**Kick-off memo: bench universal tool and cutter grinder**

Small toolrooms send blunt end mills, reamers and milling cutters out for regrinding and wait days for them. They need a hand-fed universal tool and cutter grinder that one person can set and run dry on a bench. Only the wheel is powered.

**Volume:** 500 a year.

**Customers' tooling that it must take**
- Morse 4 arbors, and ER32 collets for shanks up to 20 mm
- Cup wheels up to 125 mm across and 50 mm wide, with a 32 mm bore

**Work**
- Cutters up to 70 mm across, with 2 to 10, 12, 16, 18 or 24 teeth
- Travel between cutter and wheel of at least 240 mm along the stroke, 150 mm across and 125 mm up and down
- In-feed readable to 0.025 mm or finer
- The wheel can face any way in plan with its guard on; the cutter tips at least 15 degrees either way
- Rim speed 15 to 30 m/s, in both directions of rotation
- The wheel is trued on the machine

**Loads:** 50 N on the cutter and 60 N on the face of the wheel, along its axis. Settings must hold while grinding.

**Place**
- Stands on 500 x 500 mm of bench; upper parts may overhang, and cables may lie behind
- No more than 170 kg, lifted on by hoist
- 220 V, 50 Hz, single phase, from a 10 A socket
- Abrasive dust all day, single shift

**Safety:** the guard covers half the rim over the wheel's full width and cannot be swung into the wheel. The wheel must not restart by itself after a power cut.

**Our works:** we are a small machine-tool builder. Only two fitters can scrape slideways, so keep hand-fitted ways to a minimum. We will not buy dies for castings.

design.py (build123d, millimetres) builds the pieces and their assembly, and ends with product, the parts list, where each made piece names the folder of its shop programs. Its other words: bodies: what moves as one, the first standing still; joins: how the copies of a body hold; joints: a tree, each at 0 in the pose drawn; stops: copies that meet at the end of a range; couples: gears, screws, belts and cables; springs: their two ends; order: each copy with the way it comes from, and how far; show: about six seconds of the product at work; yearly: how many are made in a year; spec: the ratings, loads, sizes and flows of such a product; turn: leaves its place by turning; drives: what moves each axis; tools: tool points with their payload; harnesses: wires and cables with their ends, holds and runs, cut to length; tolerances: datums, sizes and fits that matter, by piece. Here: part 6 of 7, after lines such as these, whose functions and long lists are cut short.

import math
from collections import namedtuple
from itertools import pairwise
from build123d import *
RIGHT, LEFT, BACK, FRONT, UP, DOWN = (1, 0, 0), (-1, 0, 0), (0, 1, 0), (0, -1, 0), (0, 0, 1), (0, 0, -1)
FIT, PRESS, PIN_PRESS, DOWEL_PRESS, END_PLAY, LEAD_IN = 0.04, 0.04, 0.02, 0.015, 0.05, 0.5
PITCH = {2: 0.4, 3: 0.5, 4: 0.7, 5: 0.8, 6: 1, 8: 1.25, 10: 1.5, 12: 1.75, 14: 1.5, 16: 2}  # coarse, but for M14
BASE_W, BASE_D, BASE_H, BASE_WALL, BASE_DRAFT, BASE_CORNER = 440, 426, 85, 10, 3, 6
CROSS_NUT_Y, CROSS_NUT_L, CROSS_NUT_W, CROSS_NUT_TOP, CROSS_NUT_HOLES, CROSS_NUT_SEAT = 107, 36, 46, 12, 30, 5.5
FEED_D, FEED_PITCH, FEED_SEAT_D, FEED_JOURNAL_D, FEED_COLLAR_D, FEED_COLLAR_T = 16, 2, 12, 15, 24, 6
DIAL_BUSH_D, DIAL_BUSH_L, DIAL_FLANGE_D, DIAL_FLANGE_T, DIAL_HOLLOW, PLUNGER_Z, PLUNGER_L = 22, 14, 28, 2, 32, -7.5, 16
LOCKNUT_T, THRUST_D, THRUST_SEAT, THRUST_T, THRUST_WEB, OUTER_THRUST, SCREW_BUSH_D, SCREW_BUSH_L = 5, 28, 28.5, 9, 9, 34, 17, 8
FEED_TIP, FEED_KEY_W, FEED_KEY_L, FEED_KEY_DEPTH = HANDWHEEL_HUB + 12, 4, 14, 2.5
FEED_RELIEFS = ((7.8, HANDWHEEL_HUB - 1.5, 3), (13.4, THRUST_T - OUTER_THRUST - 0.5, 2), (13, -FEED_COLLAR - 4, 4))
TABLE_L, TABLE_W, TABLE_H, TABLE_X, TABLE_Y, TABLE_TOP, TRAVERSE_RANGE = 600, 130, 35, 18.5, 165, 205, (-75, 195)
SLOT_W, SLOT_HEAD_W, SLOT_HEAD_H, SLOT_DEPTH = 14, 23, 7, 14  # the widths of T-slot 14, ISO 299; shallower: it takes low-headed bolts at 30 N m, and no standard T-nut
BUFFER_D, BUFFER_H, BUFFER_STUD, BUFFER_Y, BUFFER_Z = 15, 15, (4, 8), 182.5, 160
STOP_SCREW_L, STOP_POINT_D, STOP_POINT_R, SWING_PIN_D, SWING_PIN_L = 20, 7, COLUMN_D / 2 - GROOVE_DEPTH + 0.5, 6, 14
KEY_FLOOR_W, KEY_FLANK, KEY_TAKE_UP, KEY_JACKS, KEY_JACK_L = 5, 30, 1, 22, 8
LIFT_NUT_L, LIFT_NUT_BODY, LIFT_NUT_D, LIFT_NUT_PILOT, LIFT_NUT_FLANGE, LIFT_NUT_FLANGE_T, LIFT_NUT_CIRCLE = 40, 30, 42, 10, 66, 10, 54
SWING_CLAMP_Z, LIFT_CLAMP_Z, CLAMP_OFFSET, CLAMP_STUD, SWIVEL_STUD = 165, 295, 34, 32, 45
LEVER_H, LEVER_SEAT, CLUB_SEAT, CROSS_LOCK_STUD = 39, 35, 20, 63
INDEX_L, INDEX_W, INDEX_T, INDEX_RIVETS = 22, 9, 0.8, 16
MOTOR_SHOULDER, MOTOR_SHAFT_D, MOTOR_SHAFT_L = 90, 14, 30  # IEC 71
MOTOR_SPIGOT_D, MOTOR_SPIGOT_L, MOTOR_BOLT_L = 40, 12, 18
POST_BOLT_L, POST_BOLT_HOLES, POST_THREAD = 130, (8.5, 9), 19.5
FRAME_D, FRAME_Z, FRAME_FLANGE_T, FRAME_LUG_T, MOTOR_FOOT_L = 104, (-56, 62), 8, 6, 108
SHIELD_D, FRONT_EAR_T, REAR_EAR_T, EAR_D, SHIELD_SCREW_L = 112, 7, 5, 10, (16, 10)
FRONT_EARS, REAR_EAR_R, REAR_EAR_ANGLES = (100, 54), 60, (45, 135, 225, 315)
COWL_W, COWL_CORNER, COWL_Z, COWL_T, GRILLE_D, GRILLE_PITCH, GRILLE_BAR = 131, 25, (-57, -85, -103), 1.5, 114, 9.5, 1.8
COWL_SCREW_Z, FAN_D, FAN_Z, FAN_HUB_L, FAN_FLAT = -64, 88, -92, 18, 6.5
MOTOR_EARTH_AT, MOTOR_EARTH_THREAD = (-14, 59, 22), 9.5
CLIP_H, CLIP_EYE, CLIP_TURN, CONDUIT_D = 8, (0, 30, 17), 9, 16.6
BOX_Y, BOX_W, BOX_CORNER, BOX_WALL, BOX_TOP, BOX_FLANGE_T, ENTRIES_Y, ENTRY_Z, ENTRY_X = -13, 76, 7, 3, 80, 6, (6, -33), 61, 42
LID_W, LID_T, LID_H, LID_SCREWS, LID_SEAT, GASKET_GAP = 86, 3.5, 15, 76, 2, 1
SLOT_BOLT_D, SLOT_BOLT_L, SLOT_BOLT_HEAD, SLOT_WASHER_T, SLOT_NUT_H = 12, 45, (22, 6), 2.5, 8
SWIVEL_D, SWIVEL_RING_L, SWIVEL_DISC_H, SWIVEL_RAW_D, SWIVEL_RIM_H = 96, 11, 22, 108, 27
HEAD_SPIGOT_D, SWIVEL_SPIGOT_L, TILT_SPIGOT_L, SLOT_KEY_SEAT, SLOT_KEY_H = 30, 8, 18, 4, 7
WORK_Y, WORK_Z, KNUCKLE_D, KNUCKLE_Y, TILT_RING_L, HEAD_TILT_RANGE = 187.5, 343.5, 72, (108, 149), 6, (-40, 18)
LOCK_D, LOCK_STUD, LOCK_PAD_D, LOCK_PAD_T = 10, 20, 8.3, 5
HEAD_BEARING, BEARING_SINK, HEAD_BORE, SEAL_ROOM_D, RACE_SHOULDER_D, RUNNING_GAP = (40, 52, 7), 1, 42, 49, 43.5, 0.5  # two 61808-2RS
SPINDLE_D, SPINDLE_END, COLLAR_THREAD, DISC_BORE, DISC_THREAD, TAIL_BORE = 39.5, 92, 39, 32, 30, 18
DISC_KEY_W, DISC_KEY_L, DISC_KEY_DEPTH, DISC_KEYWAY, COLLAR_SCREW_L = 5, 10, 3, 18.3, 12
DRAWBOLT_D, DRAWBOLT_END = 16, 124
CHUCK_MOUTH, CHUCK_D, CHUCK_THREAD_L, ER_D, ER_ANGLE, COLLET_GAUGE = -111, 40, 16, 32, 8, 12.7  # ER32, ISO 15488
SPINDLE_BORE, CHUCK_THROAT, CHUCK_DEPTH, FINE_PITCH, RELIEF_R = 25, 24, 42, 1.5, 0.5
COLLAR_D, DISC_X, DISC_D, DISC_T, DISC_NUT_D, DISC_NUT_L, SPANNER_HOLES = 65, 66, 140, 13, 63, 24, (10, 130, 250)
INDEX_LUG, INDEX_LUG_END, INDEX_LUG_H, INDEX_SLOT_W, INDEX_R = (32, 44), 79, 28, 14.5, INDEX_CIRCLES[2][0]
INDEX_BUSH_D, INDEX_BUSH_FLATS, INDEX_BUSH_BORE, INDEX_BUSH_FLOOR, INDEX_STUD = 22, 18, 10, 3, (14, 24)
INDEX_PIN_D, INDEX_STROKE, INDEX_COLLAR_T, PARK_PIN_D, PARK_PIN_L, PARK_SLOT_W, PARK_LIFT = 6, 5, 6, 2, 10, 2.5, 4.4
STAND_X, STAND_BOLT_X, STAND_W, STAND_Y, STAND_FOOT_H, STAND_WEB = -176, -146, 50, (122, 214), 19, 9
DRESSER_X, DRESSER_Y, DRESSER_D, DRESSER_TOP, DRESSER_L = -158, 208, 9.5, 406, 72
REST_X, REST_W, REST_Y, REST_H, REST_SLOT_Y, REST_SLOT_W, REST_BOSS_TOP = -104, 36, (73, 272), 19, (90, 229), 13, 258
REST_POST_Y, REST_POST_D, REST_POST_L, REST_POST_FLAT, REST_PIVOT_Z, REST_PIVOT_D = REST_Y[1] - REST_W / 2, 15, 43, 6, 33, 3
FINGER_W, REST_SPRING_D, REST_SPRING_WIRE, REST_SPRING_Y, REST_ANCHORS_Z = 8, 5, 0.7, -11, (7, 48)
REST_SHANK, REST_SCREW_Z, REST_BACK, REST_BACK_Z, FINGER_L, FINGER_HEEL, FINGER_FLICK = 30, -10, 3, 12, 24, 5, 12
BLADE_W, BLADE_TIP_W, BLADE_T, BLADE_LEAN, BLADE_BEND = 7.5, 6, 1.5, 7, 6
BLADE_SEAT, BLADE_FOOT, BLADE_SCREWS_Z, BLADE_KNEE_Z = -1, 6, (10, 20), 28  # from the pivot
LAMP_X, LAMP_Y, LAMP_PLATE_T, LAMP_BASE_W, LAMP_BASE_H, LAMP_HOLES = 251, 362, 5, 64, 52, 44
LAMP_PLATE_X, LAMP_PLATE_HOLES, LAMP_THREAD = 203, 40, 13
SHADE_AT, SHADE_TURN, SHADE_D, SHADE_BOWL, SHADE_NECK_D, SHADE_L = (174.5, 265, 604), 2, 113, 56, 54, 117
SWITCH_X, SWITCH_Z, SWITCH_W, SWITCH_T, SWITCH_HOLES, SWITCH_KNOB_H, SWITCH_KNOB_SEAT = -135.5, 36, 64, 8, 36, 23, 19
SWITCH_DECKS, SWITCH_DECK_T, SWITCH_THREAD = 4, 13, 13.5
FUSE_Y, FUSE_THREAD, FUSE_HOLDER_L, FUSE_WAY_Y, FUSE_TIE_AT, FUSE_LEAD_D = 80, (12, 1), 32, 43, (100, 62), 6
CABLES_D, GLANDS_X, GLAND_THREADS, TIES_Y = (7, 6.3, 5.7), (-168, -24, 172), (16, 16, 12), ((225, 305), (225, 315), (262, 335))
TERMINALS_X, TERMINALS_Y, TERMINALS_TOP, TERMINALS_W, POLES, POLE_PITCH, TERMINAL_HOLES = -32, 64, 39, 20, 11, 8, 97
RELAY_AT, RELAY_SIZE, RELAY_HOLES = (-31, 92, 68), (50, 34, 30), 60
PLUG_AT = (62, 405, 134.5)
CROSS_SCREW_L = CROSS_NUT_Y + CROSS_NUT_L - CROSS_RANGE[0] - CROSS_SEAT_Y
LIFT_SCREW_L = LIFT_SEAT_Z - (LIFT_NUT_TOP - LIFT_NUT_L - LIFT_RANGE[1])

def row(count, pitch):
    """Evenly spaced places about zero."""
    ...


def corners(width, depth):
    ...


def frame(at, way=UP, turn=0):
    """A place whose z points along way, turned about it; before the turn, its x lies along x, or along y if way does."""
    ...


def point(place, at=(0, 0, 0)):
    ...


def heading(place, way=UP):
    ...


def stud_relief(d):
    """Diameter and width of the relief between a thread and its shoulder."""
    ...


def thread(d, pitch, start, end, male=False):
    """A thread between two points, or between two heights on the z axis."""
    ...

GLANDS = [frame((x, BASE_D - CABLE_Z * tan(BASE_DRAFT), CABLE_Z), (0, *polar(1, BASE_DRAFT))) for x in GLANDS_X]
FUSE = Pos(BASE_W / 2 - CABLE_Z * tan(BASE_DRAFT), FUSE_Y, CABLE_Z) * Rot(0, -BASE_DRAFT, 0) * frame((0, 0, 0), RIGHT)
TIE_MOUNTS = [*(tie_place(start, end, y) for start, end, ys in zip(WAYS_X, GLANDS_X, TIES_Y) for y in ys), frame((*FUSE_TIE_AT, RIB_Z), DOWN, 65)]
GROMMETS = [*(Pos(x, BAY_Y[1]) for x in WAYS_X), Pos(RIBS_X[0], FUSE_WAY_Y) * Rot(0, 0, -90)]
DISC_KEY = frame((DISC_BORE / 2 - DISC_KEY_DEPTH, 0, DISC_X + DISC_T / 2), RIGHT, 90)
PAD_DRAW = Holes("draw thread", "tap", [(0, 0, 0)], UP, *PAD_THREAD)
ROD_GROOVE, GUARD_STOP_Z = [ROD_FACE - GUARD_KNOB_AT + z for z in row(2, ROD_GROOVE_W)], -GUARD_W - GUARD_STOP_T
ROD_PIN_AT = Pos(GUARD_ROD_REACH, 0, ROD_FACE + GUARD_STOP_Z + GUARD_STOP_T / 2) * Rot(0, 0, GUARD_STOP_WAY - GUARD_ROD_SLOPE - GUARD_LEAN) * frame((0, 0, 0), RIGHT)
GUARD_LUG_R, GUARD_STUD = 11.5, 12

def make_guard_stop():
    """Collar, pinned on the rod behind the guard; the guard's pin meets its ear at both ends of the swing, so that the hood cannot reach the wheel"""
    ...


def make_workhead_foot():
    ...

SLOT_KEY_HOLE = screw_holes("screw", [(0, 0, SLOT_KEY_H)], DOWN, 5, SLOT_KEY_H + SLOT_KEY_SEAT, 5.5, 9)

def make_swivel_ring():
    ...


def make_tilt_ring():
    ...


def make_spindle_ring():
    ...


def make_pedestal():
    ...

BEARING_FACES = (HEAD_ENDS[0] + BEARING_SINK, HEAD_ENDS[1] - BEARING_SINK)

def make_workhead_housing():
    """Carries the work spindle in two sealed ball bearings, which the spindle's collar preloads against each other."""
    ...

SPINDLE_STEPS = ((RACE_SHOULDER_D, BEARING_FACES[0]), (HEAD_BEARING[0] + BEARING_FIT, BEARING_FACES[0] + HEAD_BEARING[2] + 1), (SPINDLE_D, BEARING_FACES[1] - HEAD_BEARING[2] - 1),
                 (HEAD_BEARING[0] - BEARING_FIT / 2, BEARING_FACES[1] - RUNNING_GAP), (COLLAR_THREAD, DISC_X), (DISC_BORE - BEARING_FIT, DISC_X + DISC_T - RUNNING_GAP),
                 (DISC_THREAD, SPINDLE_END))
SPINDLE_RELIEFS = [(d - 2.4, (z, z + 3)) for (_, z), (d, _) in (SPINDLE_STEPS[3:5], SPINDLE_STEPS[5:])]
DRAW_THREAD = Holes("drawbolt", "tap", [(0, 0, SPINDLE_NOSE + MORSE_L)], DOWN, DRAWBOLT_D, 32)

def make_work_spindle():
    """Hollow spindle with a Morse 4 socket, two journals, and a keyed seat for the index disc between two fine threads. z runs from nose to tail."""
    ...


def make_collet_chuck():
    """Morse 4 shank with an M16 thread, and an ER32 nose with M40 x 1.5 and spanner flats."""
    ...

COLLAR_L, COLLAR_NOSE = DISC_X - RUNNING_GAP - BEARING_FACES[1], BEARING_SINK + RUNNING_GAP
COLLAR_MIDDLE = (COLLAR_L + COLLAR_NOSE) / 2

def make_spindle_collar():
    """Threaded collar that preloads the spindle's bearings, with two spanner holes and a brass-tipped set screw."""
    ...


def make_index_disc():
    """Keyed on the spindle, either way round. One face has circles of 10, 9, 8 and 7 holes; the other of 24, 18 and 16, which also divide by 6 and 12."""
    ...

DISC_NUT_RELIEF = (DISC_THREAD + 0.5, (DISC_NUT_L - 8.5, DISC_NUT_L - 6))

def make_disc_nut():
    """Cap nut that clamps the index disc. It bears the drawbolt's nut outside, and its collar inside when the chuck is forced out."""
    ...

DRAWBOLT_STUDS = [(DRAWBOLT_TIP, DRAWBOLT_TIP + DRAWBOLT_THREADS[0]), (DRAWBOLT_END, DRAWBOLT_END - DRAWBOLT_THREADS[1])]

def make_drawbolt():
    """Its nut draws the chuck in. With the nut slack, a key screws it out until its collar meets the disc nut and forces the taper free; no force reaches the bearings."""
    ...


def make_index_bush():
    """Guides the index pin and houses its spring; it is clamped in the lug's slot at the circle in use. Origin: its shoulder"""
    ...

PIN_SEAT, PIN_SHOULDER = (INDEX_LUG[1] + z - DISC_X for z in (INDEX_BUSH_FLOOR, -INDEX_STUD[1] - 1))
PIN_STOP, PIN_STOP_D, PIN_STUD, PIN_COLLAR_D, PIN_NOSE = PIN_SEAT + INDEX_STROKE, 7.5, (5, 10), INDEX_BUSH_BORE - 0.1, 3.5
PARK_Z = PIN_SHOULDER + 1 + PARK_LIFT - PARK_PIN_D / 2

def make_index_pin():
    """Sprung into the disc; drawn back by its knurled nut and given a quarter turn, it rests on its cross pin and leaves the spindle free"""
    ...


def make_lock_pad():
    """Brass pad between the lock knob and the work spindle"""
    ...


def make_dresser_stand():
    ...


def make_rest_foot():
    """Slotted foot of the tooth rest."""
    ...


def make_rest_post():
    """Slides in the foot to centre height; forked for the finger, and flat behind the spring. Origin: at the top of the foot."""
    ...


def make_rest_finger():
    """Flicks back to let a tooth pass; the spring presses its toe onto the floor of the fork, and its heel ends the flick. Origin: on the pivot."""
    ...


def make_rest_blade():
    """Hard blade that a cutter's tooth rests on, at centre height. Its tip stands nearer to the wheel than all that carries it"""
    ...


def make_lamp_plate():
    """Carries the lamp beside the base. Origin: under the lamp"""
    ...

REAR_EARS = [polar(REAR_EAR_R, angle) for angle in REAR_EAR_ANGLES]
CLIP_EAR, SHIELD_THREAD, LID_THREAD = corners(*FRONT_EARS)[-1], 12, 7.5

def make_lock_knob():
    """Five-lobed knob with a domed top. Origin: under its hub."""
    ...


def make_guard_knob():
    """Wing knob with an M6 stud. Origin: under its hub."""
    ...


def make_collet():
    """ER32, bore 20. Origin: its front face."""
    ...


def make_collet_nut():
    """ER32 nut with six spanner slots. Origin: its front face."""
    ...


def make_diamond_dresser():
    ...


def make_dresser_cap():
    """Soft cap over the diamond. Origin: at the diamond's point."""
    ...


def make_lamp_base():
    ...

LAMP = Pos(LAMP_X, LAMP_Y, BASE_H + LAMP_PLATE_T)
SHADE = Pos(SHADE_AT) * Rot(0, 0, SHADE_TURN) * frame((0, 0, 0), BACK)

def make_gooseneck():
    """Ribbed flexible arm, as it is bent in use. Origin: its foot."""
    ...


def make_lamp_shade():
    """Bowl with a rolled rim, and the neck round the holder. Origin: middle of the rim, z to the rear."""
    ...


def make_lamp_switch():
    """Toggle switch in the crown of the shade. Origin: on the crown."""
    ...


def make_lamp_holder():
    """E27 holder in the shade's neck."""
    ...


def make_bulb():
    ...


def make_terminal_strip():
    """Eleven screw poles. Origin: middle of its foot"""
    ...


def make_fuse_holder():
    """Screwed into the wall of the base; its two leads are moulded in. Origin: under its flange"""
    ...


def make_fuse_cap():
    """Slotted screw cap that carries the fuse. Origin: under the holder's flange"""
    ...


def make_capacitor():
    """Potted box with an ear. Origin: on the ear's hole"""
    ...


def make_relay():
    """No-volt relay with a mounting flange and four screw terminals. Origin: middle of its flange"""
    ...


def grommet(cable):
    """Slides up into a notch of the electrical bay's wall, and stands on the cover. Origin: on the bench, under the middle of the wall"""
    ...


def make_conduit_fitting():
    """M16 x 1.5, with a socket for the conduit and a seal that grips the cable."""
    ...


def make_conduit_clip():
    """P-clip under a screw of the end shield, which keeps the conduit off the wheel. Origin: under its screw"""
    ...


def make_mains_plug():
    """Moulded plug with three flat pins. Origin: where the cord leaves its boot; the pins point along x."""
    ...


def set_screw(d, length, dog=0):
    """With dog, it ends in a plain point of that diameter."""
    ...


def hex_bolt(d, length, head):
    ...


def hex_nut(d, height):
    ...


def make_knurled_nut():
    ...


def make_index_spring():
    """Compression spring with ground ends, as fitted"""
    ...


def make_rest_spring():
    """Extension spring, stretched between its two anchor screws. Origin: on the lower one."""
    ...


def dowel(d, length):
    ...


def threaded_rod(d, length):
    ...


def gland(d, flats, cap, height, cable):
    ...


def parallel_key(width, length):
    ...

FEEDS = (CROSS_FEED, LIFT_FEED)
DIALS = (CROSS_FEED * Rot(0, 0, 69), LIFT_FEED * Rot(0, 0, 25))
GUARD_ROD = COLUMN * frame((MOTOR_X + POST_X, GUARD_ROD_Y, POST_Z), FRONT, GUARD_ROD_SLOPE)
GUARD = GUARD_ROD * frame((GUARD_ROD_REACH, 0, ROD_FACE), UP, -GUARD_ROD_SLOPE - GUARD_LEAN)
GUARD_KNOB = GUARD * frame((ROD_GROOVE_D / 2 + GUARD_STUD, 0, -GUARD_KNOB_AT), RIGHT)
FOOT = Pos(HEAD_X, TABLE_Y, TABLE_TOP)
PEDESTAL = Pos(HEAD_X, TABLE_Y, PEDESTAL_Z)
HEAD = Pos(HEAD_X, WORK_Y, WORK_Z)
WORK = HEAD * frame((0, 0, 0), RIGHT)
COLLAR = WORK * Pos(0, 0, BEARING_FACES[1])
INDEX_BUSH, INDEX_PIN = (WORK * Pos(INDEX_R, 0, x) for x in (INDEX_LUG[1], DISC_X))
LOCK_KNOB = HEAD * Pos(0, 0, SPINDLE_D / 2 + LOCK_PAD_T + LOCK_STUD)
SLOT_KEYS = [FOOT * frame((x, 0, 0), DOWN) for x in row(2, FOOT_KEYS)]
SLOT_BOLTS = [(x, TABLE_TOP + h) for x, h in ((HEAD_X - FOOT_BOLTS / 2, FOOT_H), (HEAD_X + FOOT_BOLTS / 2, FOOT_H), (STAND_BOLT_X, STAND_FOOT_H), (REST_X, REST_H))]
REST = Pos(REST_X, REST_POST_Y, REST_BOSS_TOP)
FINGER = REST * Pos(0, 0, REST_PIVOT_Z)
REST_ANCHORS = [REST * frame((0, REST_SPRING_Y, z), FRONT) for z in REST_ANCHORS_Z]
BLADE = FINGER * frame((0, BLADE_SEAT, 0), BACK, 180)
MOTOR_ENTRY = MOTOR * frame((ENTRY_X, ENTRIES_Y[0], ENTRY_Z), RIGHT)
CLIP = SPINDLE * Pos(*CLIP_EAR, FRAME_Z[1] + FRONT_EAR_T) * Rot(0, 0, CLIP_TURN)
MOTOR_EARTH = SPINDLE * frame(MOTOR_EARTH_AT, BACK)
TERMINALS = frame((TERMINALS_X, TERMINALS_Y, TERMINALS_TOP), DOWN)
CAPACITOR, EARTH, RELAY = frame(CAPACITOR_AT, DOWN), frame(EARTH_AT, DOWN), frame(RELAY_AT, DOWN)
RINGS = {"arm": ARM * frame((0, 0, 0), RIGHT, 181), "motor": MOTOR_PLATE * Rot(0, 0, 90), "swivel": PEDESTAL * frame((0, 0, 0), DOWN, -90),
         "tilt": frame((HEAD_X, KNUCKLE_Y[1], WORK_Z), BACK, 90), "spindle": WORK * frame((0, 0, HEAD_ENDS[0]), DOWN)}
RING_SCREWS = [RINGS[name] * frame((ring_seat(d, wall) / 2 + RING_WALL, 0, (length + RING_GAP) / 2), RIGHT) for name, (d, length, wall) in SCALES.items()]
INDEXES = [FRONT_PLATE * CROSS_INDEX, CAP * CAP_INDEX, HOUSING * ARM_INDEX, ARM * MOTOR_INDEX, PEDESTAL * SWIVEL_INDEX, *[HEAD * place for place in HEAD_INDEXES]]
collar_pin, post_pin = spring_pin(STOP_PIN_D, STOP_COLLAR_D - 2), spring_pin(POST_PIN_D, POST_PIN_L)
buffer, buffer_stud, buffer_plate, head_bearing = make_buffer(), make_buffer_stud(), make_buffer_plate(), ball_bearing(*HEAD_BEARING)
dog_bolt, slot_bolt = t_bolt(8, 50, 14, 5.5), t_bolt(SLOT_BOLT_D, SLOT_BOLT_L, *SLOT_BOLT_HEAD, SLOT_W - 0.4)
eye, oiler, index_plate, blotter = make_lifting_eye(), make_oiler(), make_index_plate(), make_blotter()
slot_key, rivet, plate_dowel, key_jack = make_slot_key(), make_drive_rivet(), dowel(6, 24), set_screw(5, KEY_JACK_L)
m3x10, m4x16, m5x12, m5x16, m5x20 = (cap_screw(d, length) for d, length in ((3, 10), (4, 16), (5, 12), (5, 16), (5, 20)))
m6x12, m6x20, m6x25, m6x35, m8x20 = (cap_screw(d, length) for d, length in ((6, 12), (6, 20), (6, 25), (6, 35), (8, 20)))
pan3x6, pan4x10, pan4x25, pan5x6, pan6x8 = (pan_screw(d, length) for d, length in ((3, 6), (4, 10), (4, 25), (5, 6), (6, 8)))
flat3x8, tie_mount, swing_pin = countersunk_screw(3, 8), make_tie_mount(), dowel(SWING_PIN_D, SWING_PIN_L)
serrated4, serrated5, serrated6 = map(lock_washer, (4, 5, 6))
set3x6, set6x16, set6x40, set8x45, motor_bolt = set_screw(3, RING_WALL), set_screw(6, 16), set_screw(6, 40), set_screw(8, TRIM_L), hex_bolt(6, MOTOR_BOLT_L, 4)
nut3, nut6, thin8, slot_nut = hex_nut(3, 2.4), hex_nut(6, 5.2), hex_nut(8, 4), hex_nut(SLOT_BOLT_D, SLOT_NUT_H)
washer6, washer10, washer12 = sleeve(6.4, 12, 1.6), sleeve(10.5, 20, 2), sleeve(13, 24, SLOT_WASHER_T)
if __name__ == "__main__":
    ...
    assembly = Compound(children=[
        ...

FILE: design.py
        GUARD * Pos(0, 0, GUARD_STOP_Z) * make_guard_stop(),  # Guard stop-1
        GUARD_ROD * ROD_PIN_AT * collar_pin,  # Collar pin-3
        GUARD_KNOB * make_guard_knob(),  # Guard knob-1
        *[Pos(x, TABLE_Y, TABLE_TOP - SLOT_DEPTH + SLOT_HEAD_H) * slot_bolt for x, z in SLOT_BOLTS],  # Slot bolt
        *[Pos(x, TABLE_Y, z) * washer12 for x, z in SLOT_BOLTS],  # Slot washer
        *[Pos(x, TABLE_Y, z + SLOT_WASHER_T) * slot_nut for x, z in SLOT_BOLTS],  # Slot nut
        FOOT * make_workhead_foot(),  # Workhead foot-1
        *[place * slot_key for place in SLOT_KEYS],  # Slot key
        *[place * Pos(0, 0, SLOT_KEY_H - SLOT_KEY_HOLE[1].depth) * m5x12 for place in SLOT_KEYS],  # Slot key screw
        RINGS["swivel"] * make_swivel_ring(),  # Swivel ring-1
        PEDESTAL * make_pedestal(),  # Pedestal-1
        PEDESTAL * Pos(0, 0, SWIVEL_DISC_H) * washer12,  # Pedestal washer-1
        PEDESTAL * Pos(0, 0, SWIVEL_DISC_H + 2.5) * hex_bolt(12, 40, 7.5),  # Pedestal bolt-1
        HEAD * make_workhead_housing(),  # Workhead housing-1
        RINGS["tilt"] * make_tilt_ring(),  # Tilt ring-1
        WORK * make_work_spindle(),  # Work spindle-1
        *[WORK * frame((0, 0, z), way) * Pos(0, 0, HEAD_BEARING[2] / 2) * head_bearing for z, way in zip(BEARING_FACES, (UP, DOWN))],  # Spindle bearing
        RINGS["spindle"] * make_spindle_ring(),  # Spindle ring-1
        *[place * set3x6 for place in RING_SCREWS],  # Ring screw
        COLLAR * make_spindle_collar(),  # Spindle collar-1
        COLLAR * Rot(0, 0, SPANNER_HOLES[0]) * frame((COLLAR_THREAD / 2 + COLLAR_SCREW_L, 0, COLLAR_MIDDLE), RIGHT) * set_screw(6, COLLAR_SCREW_L),  # Collar screw-1
        WORK * DISC_KEY * parallel_key(DISC_KEY_W, DISC_KEY_L),  # Disc key-1
        WORK * Pos(0, 0, DISC_X) * make_index_disc(),  # Index disc-1
        WORK * Pos(0, 0, DISC_X + DISC_T) * make_disc_nut(),  # Disc nut-1
        WORK * make_collet_chuck(),  # Collet chuck-1
        WORK * Pos(0, 0, CHUCK_MOUTH - COLLET_GAUGE) * make_collet(),  # Collet-1
        WORK * Pos(0, 0, CHUCK_MOUTH - COLLET_GAUGE) * make_collet_nut(),  # Collet nut-1
        WORK * make_drawbolt(),  # Drawbolt-1
        WORK * Pos(0, 0, DISC_X + DISC_T + DISC_NUT_L) * hex_nut(16, 14.8),  # Drawbolt nut-1
        INDEX_BUSH * make_index_bush(),  # Index bush-1
        WORK * frame((INDEX_R, 0, INDEX_LUG[0]), DOWN) * hex_nut(INDEX_STUD[0], 7),  # Index bush nut-1
        INDEX_PIN * make_index_pin(),  # Index pin-1
        INDEX_PIN * frame((-PARK_PIN_L / 2, 0, PARK_Z), RIGHT) * dowel(PARK_PIN_D, PARK_PIN_L),  # Park pin-1
        INDEX_PIN * Pos(0, 0, PIN_SEAT) * make_index_spring(),  # Index spring-1
        INDEX_PIN * frame((0, 0, PIN_SHOULDER), DOWN) * make_knurled_nut(),  # Index knob-1
        HEAD * Pos(0, 0, SPINDLE_D / 2) * make_lock_pad(),  # Lock pad-1
        LOCK_KNOB * make_lock_knob(),  # Lock knob-1
        LOCK_KNOB * Pos(0, 0, LOCK_STUD / 2) * threaded_rod(LOCK_D, 1.5 * LOCK_STUD),  # Lock stud-1
        Pos(STAND_X, TABLE_Y, TABLE_TOP) * make_dresser_stand(),  # Dresser stand-1
        Pos(DRESSER_X, DRESSER_Y, DRESSER_TOP - DRESSER_L) * make_diamond_dresser(),  # Diamond dresser-1
        Pos(DRESSER_X, DRESSER_Y, DRESSER_TOP) * make_dresser_cap(),  # Dresser cap-1
        frame((DRESSER_X - DRESSER_D / 2 - 20, DRESSER_Y, WORK_Z), LEFT) * m5x20,  # Dresser screw-1
        Pos(REST_X, REST_POST_Y, TABLE_TOP) * make_rest_foot(),  # Rest foot-1
        REST * make_rest_post(),  # Rest post-1
        REST * frame((0, (REST_POST_D - FIT) / 2 + 10, REST_SCREW_Z), BACK) * set_screw(6, 10),  # Rest screw-1
        FINGER * make_rest_finger(),  # Rest finger-1
        FINGER * frame((-7, 0, 0), RIGHT) * dowel(REST_PIVOT_D, 14),  # Finger pin-1
        *[place * Pos(0, 0, REST_SPRING_WIRE) * m3x10 for place in REST_ANCHORS],  # Anchor screw
        *[REST * frame((0, -REST_POST_FLAT, z), FRONT) * nut3 for z in REST_ANCHORS_Z],  # Anchor nut
        REST * Pos(0, REST_SPRING_Y, REST_ANCHORS_Z[0]) * make_rest_spring(),  # Rest spring-1
        BLADE * make_rest_blade(),  # Rest blade-1
        *[BLADE * Pos(0, y, BLADE_T) * pan3x6 for y in BLADE_SCREWS_Z],  # Blade screw
        *[place * index_plate for place in INDEXES],  # Index plate
        *[place * Pos(x, 0, INDEX_T) * rivet for place in INDEXES for x in row(2, INDEX_RIVETS)],  # Index rivet
        LAMP * Pos(0, 0, -LAMP_PLATE_T) * make_lamp_plate(),  # Lamp plate-1
        *[LAMP * Pos(LAMP_PLATE_X - LAMP_X, y, 0) * m6x12 for y in row(2, LAMP_PLATE_HOLES)],  # Lamp plate screw
        *[LAMP * frame((x, y, -LAMP_PLATE_T), DOWN) * m5x16 for x, y in corners(LAMP_HOLES, LAMP_HOLES)],  # Lamp screw
        LAMP * make_lamp_base(),  # Lamp base-1
        LAMP * Pos(0, 0, LAMP_BASE_H) * make_gooseneck(),  # Gooseneck-1
        SHADE * make_lamp_shade(),  # Lamp shade-1
        SHADE * Pos(0, 0, SHADE_L) * make_lamp_switch(),  # Lamp switch-1
        SHADE * make_lamp_holder(),  # Lamp holder-1
        SHADE * make_bulb(),  # Bulb-1
        *[place * make_conduit_fitting() for place in (GLANDS[0], MOTOR_ENTRY)],  # Conduit fitting
        CLIP * make_conduit_clip(),  # Conduit clip-1
        CLIP * Pos(0, 0, CLIP_H) * pan4x25,  # Clip screw-1
        GLANDS[1] * gland(16, 19, 21.2, 25, CABLES_D[1] + 0.1),  # Mains gland-1
        GLANDS[2] * gland(12, 15, 16.7, 22, CABLES_D[2] + 0.1),  # Lamp gland-1
        FUSE * make_fuse_holder(),  # Fuse holder-1
        FUSE * Pos(0, 0, -19) * dowel(5.2, 20),  # Fuse-1
        FUSE * make_fuse_cap(),  # Fuse cap-1
        GROMMETS[0] * grommet(CABLES_D[0]),  # Motor grommet-1
        GROMMETS[1] * grommet(CABLES_D[1]),  # Mains grommet-1
        GROMMETS[2] * grommet(CABLES_D[2]),  # Lamp grommet-1
        GROMMETS[3] * grommet(FUSE_LEAD_D),  # Side grommet-1
        *[place * tie_mount for place in TIE_MOUNTS],  # Tie mount
        *[place * Pos(0, 0, 2.5) * pan4x10 for place in TIE_MOUNTS],  # Tie mount screw
        TERMINALS * make_terminal_strip(),  # Terminal strip-1
        *[TERMINALS * Pos(x, 0, 3) * pan4x10 for x in row(2, TERMINAL_HOLES)],  # Terminal screw
        CAPACITOR * make_capacitor(),  # Capacitor-1
        CAPACITOR * Pos(0, 0, 2.5) * pan4x10,  # Capacitor screw-1
        RELAY * make_relay(),  # No-volt relay-1
        *[RELAY * Pos(x, 0, 2.5) * pan4x10 for x in row(2, RELAY_HOLES)],  # Relay screw
        *[place * serrated4 for place in (EARTH, MOTOR_EARTH)],  # Earth washer
        *[place * Pos(0, 0, 1.6) * pan4x10 for place in (EARTH, MOTOR_EARTH)],  # Earth screw
        Pos(PLUG_AT) * make_mains_plug(),  # Mains plug-1
    ])


# The product

def one(names, number=1):
    """The copy of that number of each piece in a comma-separated list."""
    return [f"{name}-{number}" for name in names.split(", ")]


def many(name, last, first=1):
    return [f"{name}-{k}" for k in range(first, last + 1)]


def mark(number):
    """An index plate with its rivets."""
    return [f"Index plate-{number}", *many("Index rivet", 2 * number, 2 * number - 1)]


def made(names, material, finish):
    return {name: {"folder": name.lower().replace(" ", "_"), "material": material, "finish": finish} for name in names.split(", ")}


def bought(names, article, finish="blackened steel", **more):
    return {name: {"bought": article, "finish": finish, **more} for name in names.split(", ")}


def joint(name, kind, on, moves, place, way=UP, **more):
    return {"name": name, "type": kind, "on": on, "moves": moves, "at": point(place), "axis": heading(place, way), **more}


def clamp(name, on, place, d, engaged, **more):
    """A lever or knob: tight at 0, free after part of a turn, and off when it has left the engaged length of its thread."""
    return joint(name, "screw", on, name, place, pitch=PITCH[d], range=[0, 360 * math.ceil(engaged / PITCH[d])], comes_out=True, **more)


def put(copies, way, travel, place=Location()):
    """One step for a list of copies, or a step each for the first copies of comma-separated pieces."""
    lots = [[copy] for copy in one(copies)] if isinstance(copies, str) else [copies]
    return [{"put": lot, "from": heading(place, way), "travel": travel} for lot in lots]


def group(name, first, *steps):
    return [{"group": name, "steps": [{"put": one(first)}, *steps]}]


def rivet_mark(number):
    return put(mark(number)[:1], UP, 10, INDEXES[number - 1]) + put(mark(number)[1:], UP, 10, INDEXES[number - 1])


def set_ring(number):
    return put(one("Ring screw", number), UP, 12, RING_SCREWS[number - 1])


def feed_start(k, screw, nut):
    """A feed screw with its nut, its stop and its inner thrust bearing, built aside."""
    feed = FEEDS[k - 1]
    return group(screw.lower(), screw, *put(nut, DOWN, 220, feed), *put(one("Stop collar", k), DOWN, 20, feed), *put(one("Collar pin", k), RIGHT, 30, feed),
                 *put(one("Thrust race, Thrust washer", 2 * k - 1), UP, 100, feed))


# What sets the end play: two nuts jammed together on the cross screw, one nut with a tab washer on the lift screw
FEED_LOCKS = (many("Locknut", 2), [*one("Thrust spacer, Tab washer"), "Locknut-3"])


def feed_finish(k, drum):
    """Outer thrust bearing, locknuts, dial and handwheel."""
    feed = FEEDS[k - 1]
    lots = [one("Thrust race, Thrust washer", 2 * k), *([copy] for copy in FEED_LOCKS[k - 1]), one("Dial bush", k), one(drum)]
    last = [one("Handwheel, Handwheel ring, Handwheel insert", k), one("Handwheel washer", k), one("Dome nut", k)]
    return [*(step for lot in lots for step in put(lot, UP, 80, feed)), *put(one("Dial plunger", k), RIGHT, 45, DIALS[k - 1]), *put(one("Handwheel key", k), RIGHT, 10, feed),
            *(step for lot in last for step in put(lot, UP, 40, feed))]


def feed_body(k):
    return [*one("Stop collar, Collar pin, Dial bush, Dial plunger, Handwheel key, Handwheel, Handwheel ring, Handwheel insert, Handwheel washer, Dome nut", k),
            *many("Thrust washer", 2 * k, 2 * k - 1), *FEED_LOCKS[k - 1]]


def feed_threads(length):
    dome, locknuts = (z + width for _, z, width in FEED_RELIEFS[:2])
    return [thread(FEED_D, FEED_PITCH, FEED_RELIEFS[2][1], -length, True), thread(FEED_JOURNAL_D, 1, -DIAL_BUSH_L, locknuts, True), thread(10, 1.5, FEED_TIP, dome, True)]


def tapped(hole):
    return thread(hole.d, PITCH[hole.d], hole.places[0], tuple(Vector(hole.places[0]) + Vector(hole.way) * hole.depth))


def lever_threads(d, stud):
    return [thread(d, PITCH[d], 0, -stud, True), thread(6, 1, LEVER_SEAT, LEVER_SEAT - 10)]


GREY, MOTOR_GREY, BLACK = "#dcded9 paint", "#c9ccc8 paint", "#17181a plastic"
MOTOR_UNIT = "single-phase induction motor IEC 71 B3, 220 V 550 W 2800 rpm, with locked drive-end bearing, fan and self-holding thermal protector"
GUIDE_UNIT = "profile rail guide size 15, 580 long, with two sealed flange carriages and their grease nipples"
BUFFER_UNIT = "rubber buffer 15 x 15, 70 Shore A, with stud M4 x 8"
LAMP_UNIT = "gooseneck machine lamp 220 V with E27 holder and switch"
SWITCH_UNIT = "rotary cam switch 20 A 250 V, reverse-stop-forward with a zero contact, 64 plate"
FUSE_UNIT = "touch-proof panel fuse holder for 5 x 20, 250 V 10 A, M12 x 1, with leads"
WHEEL_UNIT = "dished phenolic handwheel 125, bore 12 with keyway"
COLLET_UNIT = "ER32 collet 20 with clamping nut M40 x 1.5"
THRUST_UNIT = "thrust ball bearing 51102"
KNOB_UNIT = "star knob 38, stud M10 x 20"
CLUB_THREAD = thread(5, 0.8, CLUB_SEAT, CLUB_SEAT - 7)

PIECES = {
    **made("Base", "cast iron GJL-300", "#161a23 paint"),
    **made("Table", "cast iron GJL-300", "steel"),
    **made("Saddle, Column housing, Column cap, Motor arm, Motor plate, Workhead foot, Pedestal, Workhead housing, Dresser stand, Rest foot", "cast iron", GREY),
    **made("Wheel guard", "aluminium A356", "#ea3f14 paint"),
    **made("Column, Cross screw, Lift screw, Gib, Guide key, Front plate, Slot key", "steel C45", "steel"),
    **made("Rack, Pinion, Traverse shaft, Wheel hub, Wheel flange, Spindle collar, Index disc, Disc nut, Index bush, Index pin, Rest post, Rest finger", "steel C45", "blackened steel"),
    **made("Work spindle, Drawbolt", "alloy steel 42CrMo4", "blackened steel"),
    **made("Collet chuck", "alloy steel 42CrMo4", "steel"),
    **made("Stop collar, Hub washer, Dial bush, Lever sleeve, Thrust spacer", "free-cutting steel 11SMnPb30", "blackened steel"),
    **made("Cross dial, Lift dial, Arm ring, Motor ring, Swivel ring, Tilt ring, Spindle ring", "mild steel S235", "zinc steel"),
    **made("Traverse knob, Dog sleeve", "free-cutting steel 11SMnPb30", "zinc steel"),
    **made("Dog, Stop block", "mild steel S235", "zinc steel"),
    **made("Guard post", "mild steel S235", GREY),
    **made("Rack lug, Buffer plate, Guard stop", "mild steel S235", "blackened steel"),
    **made("Guard rod", "structural steel S355", "blackened steel"),
    **made("Cross nut, Lift nut", "bronze CuSn12", "bronze"),
    **made("Clamp pad, Lock pad", "brass C360", "brass"),
    **made("Dust strip", "aluminium 5052-H32", "aluminium"),
    **made("Dust tray", "steel DC01", "#17181a paint"),
    **made("Lamp plate", "mild steel S235", "#17181a paint"),
    **made("Bottom cover, Wiper plate", "galvanised steel DX51D", "zinc steel"),
    **made("Way wiper, Column wiper", "felt", "grey felt"),
    **made("Degree plate, Index plate, Nut shim", "stainless steel 304", "stainless steel"),
    **made("Rest blade", "spring steel", "blackened steel"),
    **made("Blotter", "card", "card"),
    **bought("Motor case", MOTOR_UNIT, MOTOR_GREY, material="aluminium A380", grams=1050,
             threads=[thread(16, 1.5, (ENTRY_X, ENTRY_Z, -ENTRIES_Y[0]), (BOX_W / 2 - BOX_WALL, ENTRY_Z, -ENTRIES_Y[0])),
                      *(thread(4, 0.7, (x, y, FRAME_Z[1]), (x, y, FRAME_Z[1] - SHIELD_THREAD)) for x, y in corners(*FRONT_EARS)),
                      *(thread(4, 0.7, (x, y, FRAME_Z[0]), (x, y, FRAME_Z[0] + FRAME_LUG_T)) for x, y in REAR_EARS),
                      *(thread(4, 0.7, (x, BOX_TOP, z - BOX_Y), (x, BOX_TOP - LID_THREAD, z - BOX_Y)) for x, z in corners(LID_SCREWS, LID_SCREWS)),
                      thread(4, 0.7, MOTOR_EARTH_AT, tuple(Vector(MOTOR_EARTH_AT) + Vector(FRONT) * MOTOR_EARTH_THREAD))]),
    **bought("Front shield", MOTOR_UNIT, MOTOR_GREY, material="aluminium A380", grams=225),
    **bought("Rear shield", MOTOR_UNIT, MOTOR_GREY, material="aluminium A380", grams=130,
             threads=[thread(4, 0.7, *((0, side * (COWL_W / 2 - COWL_T - depth), COWL_SCREW_Z) for depth in (0, SHIELD_SCREW_L[1]))) for side in (-1, 1)]),
    **bought("Front shield screw", MOTOR_UNIT, material="cold-heading steel C10C", grams=2.4, threads=[thread(4, 0.7, 0, -SHIELD_SCREW_L[0], True)]),
    **bought("Rear shield screw, Cowl screw", MOTOR_UNIT, MOTOR_GREY, material="cold-heading steel C10C", grams=1.9, threads=[thread(4, 0.7, 0, -SHIELD_SCREW_L[1], True)]),
    **bought("Preload washer", MOTOR_UNIT, material="spring steel", grams=1.2, flexible=True),
    **bought("Shield circlip", MOTOR_UNIT, material="spring steel", grams=5),
    **bought("Shaft circlip", MOTOR_UNIT, material="spring steel", grams=0.9),
    **bought("Shaft seal", MOTOR_UNIT, "black rubber", material="rubber NBR", grams=2),
    **bought("Winding sleeve", MOTOR_UNIT, BLACK, material="PVC", grams=4),
    **bought("Motor stator", MOTOR_UNIT, "steel", material="electrical steel M400-50A", grams=2000),
    **bought("Motor winding", MOTOR_UNIT, "copper", material="copper", grams=950),
    **bought("Motor rotor", MOTOR_UNIT, "aluminium", material="electrical steel M400-50A", grams=1000),
    **bought("Motor fan", MOTOR_UNIT, BLACK, material="PP", grams=30),
    **bought("Motor terminals", MOTOR_UNIT, BLACK, material="bakelite", grams=10),
    **bought("Motor shaft", MOTOR_UNIT, "steel", material="steel C45", grams=420, threads=[thread(5, 0.8, MOTOR_SHOULDER + MOTOR_SHAFT_L, MOTOR_SHOULDER + MOTOR_SHAFT_L - 14)]),

    **bought("Rear bearing", MOTOR_UNIT, "steel", material="bearing steel 100Cr6", grams=45),
    **bought("Front bearing", MOTOR_UNIT, "steel", material="bearing steel 100Cr6", grams=65),
    **bought("Motor cowl", MOTOR_UNIT, MOTOR_GREY, material="steel DC01", grams=320),
    **bought("Terminal lid", "terminal box lid, frame 71", MOTOR_GREY, material="aluminium A380", grams=85),
    **bought("Lid gasket", "terminal box gasket, frame 71", "grey rubber", material="rubber NBR", grams=3),
    **bought("Cup wheel", "flaring cup grinding wheel 125 x 45 x 32, white aluminium oxide WA60K, 35 m/s", "#efe9e2 plastic", material="ceramic", grams=470),
    **bought("Rail", GUIDE_UNIT, "steel", material="bearing steel 100Cr6", grams=840),
    **bought("Carriage", GUIDE_UNIT, "steel", material="bearing steel 100Cr6", grams=170),
    **bought("Thrust race, Thrust washer", THRUST_UNIT, "steel", material="bearing steel 100Cr6", grams=11),
    **bought("Spindle bearing", "sealed deep-groove ball bearing 61808-2RS P5, 40 x 52 x 7", "steel", material="bearing steel 100Cr6", grams=33),
    **bought("Shaft bush", "sintered bronze bush 12 x 16 x 15", "bronze", material="sintered bronze", grams=9),
    **bought("Screw bush", "wrapped bronze bush 15 x 17 x 8", "bronze", material="phosphor bronze", grams=3.5),
    **bought("Locknut", "locknut KM2, M15 x 1", material="steel C45", grams=10, threads=[thread(15, 1, 0, LOCKNUT_T)]),
    **bought("Tab washer", "tab washer MB2 DIN 5406", "steel", material="steel DC01", grams=2.5),
    **bought("Handwheel", WHEEL_UNIT, BLACK, material="bakelite", grams=250),
    **bought("Handwheel ring", WHEEL_UNIT, "aluminium", material="aluminium 1050-H14", grams=3),
    **bought("Handwheel insert", WHEEL_UNIT, "brass", material="brass C360", grams=4),
    **bought("Handwheel key", "parallel key DIN 6885 A 4 x 4 x 14", "steel", material="steel C45", grams=2),
    **bought("Hub key", "parallel key DIN 6885 A 5 x 5 x 20", "steel", material="steel C45", grams=4),
    **bought("Disc key", "parallel key DIN 6885 A 5 x 5 x 10", "steel", material="steel C45", grams=1.8),
    **bought("Collar screw", "set screw M6 x 12 with brass tip", material="steel C45", grams=2.2, threads=[thread(6, 1, 0, -COLLAR_SCREW_L, True)]),
    **bought("Dial plunger", "spring plunger M6 x 16, 35 N, with locking patch", material="steel C45", grams=3, threads=[thread(6, 1, 0, -16, True)]),
    **bought("Column lever", "adjustable clamp lever 95, stud M10 x 32", "#17181a paint", material="zinc", grams=165, threads=lever_threads(10, CLAMP_STUD)),
    **bought("Swivel lever", "adjustable clamp lever 95, stud M12 x 45", "#17181a paint", material="zinc", grams=180, threads=lever_threads(12, SWIVEL_STUD)),
    **bought("Cross lock lever", "adjustable clamp lever 63, stud M8 x 63", "#17181a paint", material="zinc", grams=80,
             threads=[thread(8, 1.25, 0, -CROSS_LOCK_STUD, True), CLUB_THREAD]),
    **bought("Dog lever", "adjustable clamp lever 63, tapped M8", "chrome", material="zinc", grams=52, threads=[thread(8, 1.25, 0, 12), CLUB_THREAD]),
    **bought("Lock knob", KNOB_UNIT, BLACK, material="bakelite", grams=18),
    **bought("Lock stud", KNOB_UNIT, "zinc steel", material="mild steel S235", grams=16, threads=[thread(LOCK_D, 1.5, -LOCK_STUD / 2, -1.5 * LOCK_STUD, True)]),
    **bought("Guard knob", "wing knob 32, stud M6 x 12", BLACK, material="bakelite", grams=9, threads=[thread(6, 1, 0, -GUARD_STUD, True)]),
    **bought("Slot bolt", "T-slot bolt M12 x 45 for slot 14, low head", material="steel C45", grams=70, threads=[thread(SLOT_BOLT_D, PITCH[SLOT_BOLT_D], SLOT_BOLT_L, 15, True)]),
    **bought("Slot nut", "hexagon nut M12, 8 high", "zinc steel", material="cold-heading steel C10C", grams=11, threads=[thread(SLOT_BOLT_D, PITCH[SLOT_BOLT_D], 0, SLOT_NUT_H)]),
    **bought("Dog bolt", "T-slot bolt M8 x 50", material="steel C45", grams=28, threads=[thread(8, 1.25, 50, 20, True)]),
    **bought("Column stop screw", "dog point set screw M10 x 20", material="steel C45", grams=10, threads=[thread(10, 1.5, 0, 6 - STOP_SCREW_L, True)]),
    **bought("Lifting eye", "lifting eye bolt M10", "zinc steel", material="mild steel S235", grams=85, threads=[thread(10, 1.5, 0, -14, True)]),
    **bought("Buffer", BUFFER_UNIT, "black rubber", material="rubber NBR", grams=2.9),
    **bought("Buffer stud", BUFFER_UNIT, "zinc steel", material="mild steel S235", grams=2.8, threads=[thread(BUFFER_STUD[0], 0.7, 0, -BUFFER_STUD[1], True)]),
    **bought("Collar pin", "slotted spring pin ISO 8752 5 x 20", material="spring steel", grams=1.9),
    **bought("Post pin", "slotted spring pin ISO 8752 4 x 16", material="spring steel", grams=1),
    **bought("Wiper spacer", "spacer sleeve 4.3 x 7 x 2.5", "zinc steel", material="mild steel S235", grams=0.5),
    **bought("Oiler", "press-in ball oiler 8", "brass", material="brass C360", grams=3),
    **bought("Index rivet, Degree rivet", "round head grooved pin ISO 8746 2 x 5", "brass", material="brass C260", grams=0.2),
    **bought("Collet", COLLET_UNIT, "steel", material="spring steel", grams=100),
    **bought("Collet nut", COLLET_UNIT, "steel", material="alloy steel 42CrMo4", grams=150, threads=[thread(CHUCK_D, 1.5, 23, 8.5)]),
    **bought("Index spring", "compression spring 0.7 x 9.5, free length 20, 6 coils", "steel", material="spring steel", grams=0.5),
    **bought("Rest spring", "extension spring 0.7 x 5 with two eyes, free length 30 inside the eyes, 23 coils", material="spring steel", grams=1),
    **bought("Diamond dresser", "single-point diamond dresser, shank 9.5", "chrome", material="steel C45", grams=38),
    **bought("Dresser cap", "soft end cap 9.5", "#e01818 plastic", material="TPE", grams=1),
    **bought("Lamp base", LAMP_UNIT, BLACK, material="ABS", grams=150, threads=[thread(5, 0.8, (x, y, 0), (x, y, LAMP_THREAD)) for x, y in corners(LAMP_HOLES, LAMP_HOLES)]),
    **bought("Gooseneck", LAMP_UNIT, BLACK, material="spring steel", grams=380),
    **bought("Lamp shade", LAMP_UNIT, "#17181a paint", inside="#e4e6ea paint", material="aluminium 1050-H14", grams=85),
    **bought("Lamp switch", LAMP_UNIT, BLACK, material="bakelite", grams=10),
    **bought("Lamp holder", LAMP_UNIT, BLACK, material="bakelite", grams=60),
    **bought("Bulb", "LED bulb E27 220 V 7 W", "#f4f4f6 plastic", material="PC", grams=35, threads=[thread(27, 3.629, SHADE_BOWL + 10, SHADE_BOWL + 32, True)]),
    **bought("Switch body", SWITCH_UNIT, "#3b4f8a plastic", material="PA6-GF30 V0", grams=140,
             threads=[thread(4, 0.7, (x, y, 0), (x, y, -SWITCH_THREAD)) for x, y in corners(SWITCH_HOLES, SWITCH_HOLES)]),
    **bought("Switch plate, Switch face", SWITCH_UNIT, "#f29a2e plastic", material="PC", grams=12),
    **bought("Switch knob", SWITCH_UNIT, "#dc1f14 plastic", material="ABS", grams=16, threads=[thread(3, 0.5, SWITCH_KNOB_SEAT, SWITCH_KNOB_SEAT - 12)]),
    **bought("Terminal strip", "screw terminal strip 11-way 250 V 10 A", "#e8e6dc plastic", material="PA6-GF30 V0", grams=42),
    **bought("Fuse holder", FUSE_UNIT, BLACK, material="PBT-GF30 V0", grams=6, threads=[thread(*FUSE_THREAD, 0, -BASE_WALL - 2, True), thread(8, 1, 3, -4)]),
    **bought("Fuse cap", FUSE_UNIT, BLACK, material="PBT-GF30 V0", grams=1.3, threads=[thread(8, 1, 3, -3, True)]),
    **bought("Fuse", "fuse 5 x 20 T6.3 A 250 V", "#efe9e2 plastic", material="ceramic", grams=1.2),
    **bought("Capacitor", "motor run capacitor 16 uF 450 V with leads", BLACK, material="ABS", grams=85),
    **bought("No-volt relay", "power relay 25 A 250 V as no-volt release, coil 220 V 50 Hz 2 W, screw terminals", BLACK, material="PBT-GF30 V0", grams=90),
    **bought("Tie mount", "screw-on cable tie mount 22 x 14", BLACK, material="PA6-GF30 V0", grams=2),
    **bought("Conduit fitting", "straight conduit gland M16 x 1.5 for corrugated conduit of 12 bore", BLACK, material="PA6-GF30 V0", grams=6,
             threads=[thread(16, 1.5, 0, -8, True)]),
    **bought("Conduit clip", "stand-off steel P-clip 16", material="steel DC01", grams=12),
    **bought("Mains plug", "moulded three-pin mains plug 250 V 10 A", BLACK, material="ABS", grams=38),
    **bought("Mains gland", "GLAND M16", BLACK),
    **bought("Lamp gland", "GLAND M12", BLACK),
    **{f"{name} grommet": {"bought": f"slide-in cable grommet 14 for cable {d}", "finish": "black rubber", "material": "rubber NBR", "grams": 7}
       for name, d in zip(("Motor", "Mains", "Lamp", "Side"), (*CABLES_D, FUSE_LEAD_D))},
    **bought("Earth washer, Cover lock washer, Lid lock washer, Flange lock washer", "serrated lock washer DIN 6798 A 4.3", "zinc steel", material="spring steel", grams=0.2),
    **bought("Tray lock washer, Hub lock washer", "serrated lock washer DIN 6798 A 5.3", "zinc steel", material="spring steel", grams=0.3),
    **bought("Motor washer", "serrated lock washer DIN 6798 A 6.4", "zinc steel", material="spring steel", grams=0.4),
    **bought("Post lock washer", "serrated lock washer DIN 6798 A 8.4", "zinc steel", material="spring steel", grams=0.8),
    **bought("Anchor screw", "ISO4762 M3x10"),
    **bought("Blade screw", "ISO7045 M3x6"),
    **bought("Rail screw, Carriage screw", "ISO4762 M4x16"),
    **bought("Flange screw", "ISO4762 M4x16", "zinc steel"),
    **bought("Lift nut screw, Tray screw, Slot key screw", "ISO4762 M5x12"),
    **bought("Guide key screw, Hub screw, Lamp screw", "ISO4762 M5x16"),
    **bought("Lug screw, Dresser screw", "ISO4762 M5x20"),
    **bought("Lamp plate screw, Post screw", "ISO4762 M6x12"),
    **bought("Cap screw, Buffer plate screw", "ISO4762 M6x20"),
    **bought("Rack screw", "ISO4762 M6x25", "zinc steel"),
    **bought("Stop block screw, Cross nut screw", "ISO4762 M6x35"),
    **bought("Plate screw", "ISO4762 M8x20"),
    **bought("Post bolt", f"ISO4762 M8x{POST_BOLT_L}"),
    **bought("Strip screw", "ISO10642 M3x8"),
    **bought("Cover screw, Lid screw, Wiper screw, Tie mount screw, Terminal screw, Capacitor screw, Relay screw, Earth screw", "ISO7045 M4x10", "zinc steel"),
    **bought("Switch knob screw", "ISO7045 M3x10", "zinc steel"),
    **bought("Switch screw, Clip screw", "ISO7045 M4x25", "zinc steel"),
    **bought("Dog lever screw, Cross lever screw", "ISO7045 M5x6", "zinc steel"),
    **bought("Lever screw", "ISO7045 M6x8", "zinc steel"),
    **bought("Ring screw", "ISO4026 M3x6", "zinc steel"),
    **bought("Key jack screw", f"ISO4026 M5x{KEY_JACK_L}"),
    **bought("Rest screw", "ISO4026 M6x10"),
    **bought("Knob screw", "ISO4026 M6x20"),
    **bought("Gib screw", "ISO4026 M6x40"),
    **bought("Trim screw", "ISO4026 M8x45", "zinc steel"),
    **bought("Jam screw", "ISO4026 M10x10"),
    **bought("Motor bolt", f"ISO4017 M6x{MOTOR_BOLT_L}"),
    **bought("Pedestal bolt", "ISO4017 M12x40"),
    **bought("Arm bolt", "ISO4017 M16x50"),
    **bought("Gib nut", "ISO4032 M6"),
    **bought("Post locknut", "ISO4035 M6"),
    **bought("Trim nut", "ISO4035 M8", "zinc steel"),
    **bought("Anchor nut", "ISO4032 M3"),
    **bought("Index bush nut", "thin hexagon nut ISO 8675 M14 x 1.5", material="bolt steel 23MnB4", grams=13, threads=[thread(INDEX_STUD[0], PITCH[INDEX_STUD[0]], 0, 7)]),
    **bought("Drawbolt nut", "ISO4032 M16", "zinc steel"),
    **bought("Dome nut", "DIN1587 M10", "chrome"),
    **bought("Index knob", "DIN466 M5"),
    **bought("Rack washer", "ISO7089 M6", "zinc steel"),
    **bought("Handwheel washer", "ISO7089 M10", "zinc steel"),
    **bought("Pedestal washer, Slot washer", "ISO7089 M12", "zinc steel"),
    **bought("Arm washer", "ISO7089 M16", "zinc steel"),
    **bought("Park pin", "ISO2338 2x10", "steel"),
    **bought("Finger pin", "ISO2338 3x14", "steel"),
    **bought("Pinion pin", "ISO2338 4x20", "steel"),
    **bought("Swing stop pin", "ISO2338 6x14", "steel"),
    **bought("Guard pin", "ISO2338 6x20", "steel"),
    **bought("Plate dowel", "ISO2338 6x24", "steel"),
    **bought("Tilt stop pin", "ISO2338 8x20", "steel"),
}

THREADS = {
    # The feed threads are Tr16 x 2, given by diameter and pitch alone
    "Cross screw": feed_threads(CROSS_SCREW_L),
    "Lift screw": feed_threads(LIFT_SCREW_L),
    "Cross nut": [thread(FEED_D, FEED_PITCH, *row(2, CROSS_NUT_L))],
    "Lift nut": [thread(FEED_D, FEED_PITCH, 0, -LIFT_NUT_L)],
    "Clamp pad": [tapped(PAD_DRAW)],
    "Work spindle": [thread(d, FINE_PITCH, end, relief[1], True) for (d, end), (_, relief) in zip(SPINDLE_STEPS[4::2], SPINDLE_RELIEFS)],
    "Spindle collar": [thread(COLLAR_THREAD, FINE_PITCH, 0, COLLAR_L)],
    "Disc nut": [thread(DISC_THREAD, FINE_PITCH, 0, DISC_NUT_RELIEF[1][0])],
    "Drawbolt": [thread(DRAWBOLT_D, PITCH[DRAWBOLT_D], *ends, True) for ends in DRAWBOLT_STUDS],
    "Collet chuck": [thread(CHUCK_D, FINE_PITCH, CHUCK_MOUTH, CHUCK_MOUTH + CHUCK_THREAD_L, True), tapped(DRAW_THREAD)],
    **{name: [thread(d, PITCH[d], z - stud_relief(d)[1], z - length, True)]
       for name, (d, length), z in (("Index bush", INDEX_STUD, 0), ("Index pin", PIN_STUD, PIN_SHOULDER))},
    "Lamp holder": [thread(27, 3.629, SHADE_BOWL + 10, SHADE_BOWL + 36)],  # E27
}


def drawing(datums, *features):
    return {"general": "ISO 2768-mK", "datums": datums, "features": list(features)}


def fit(at, size, ra=0.8):
    return {"at": at, "size": size, "ra": ra}
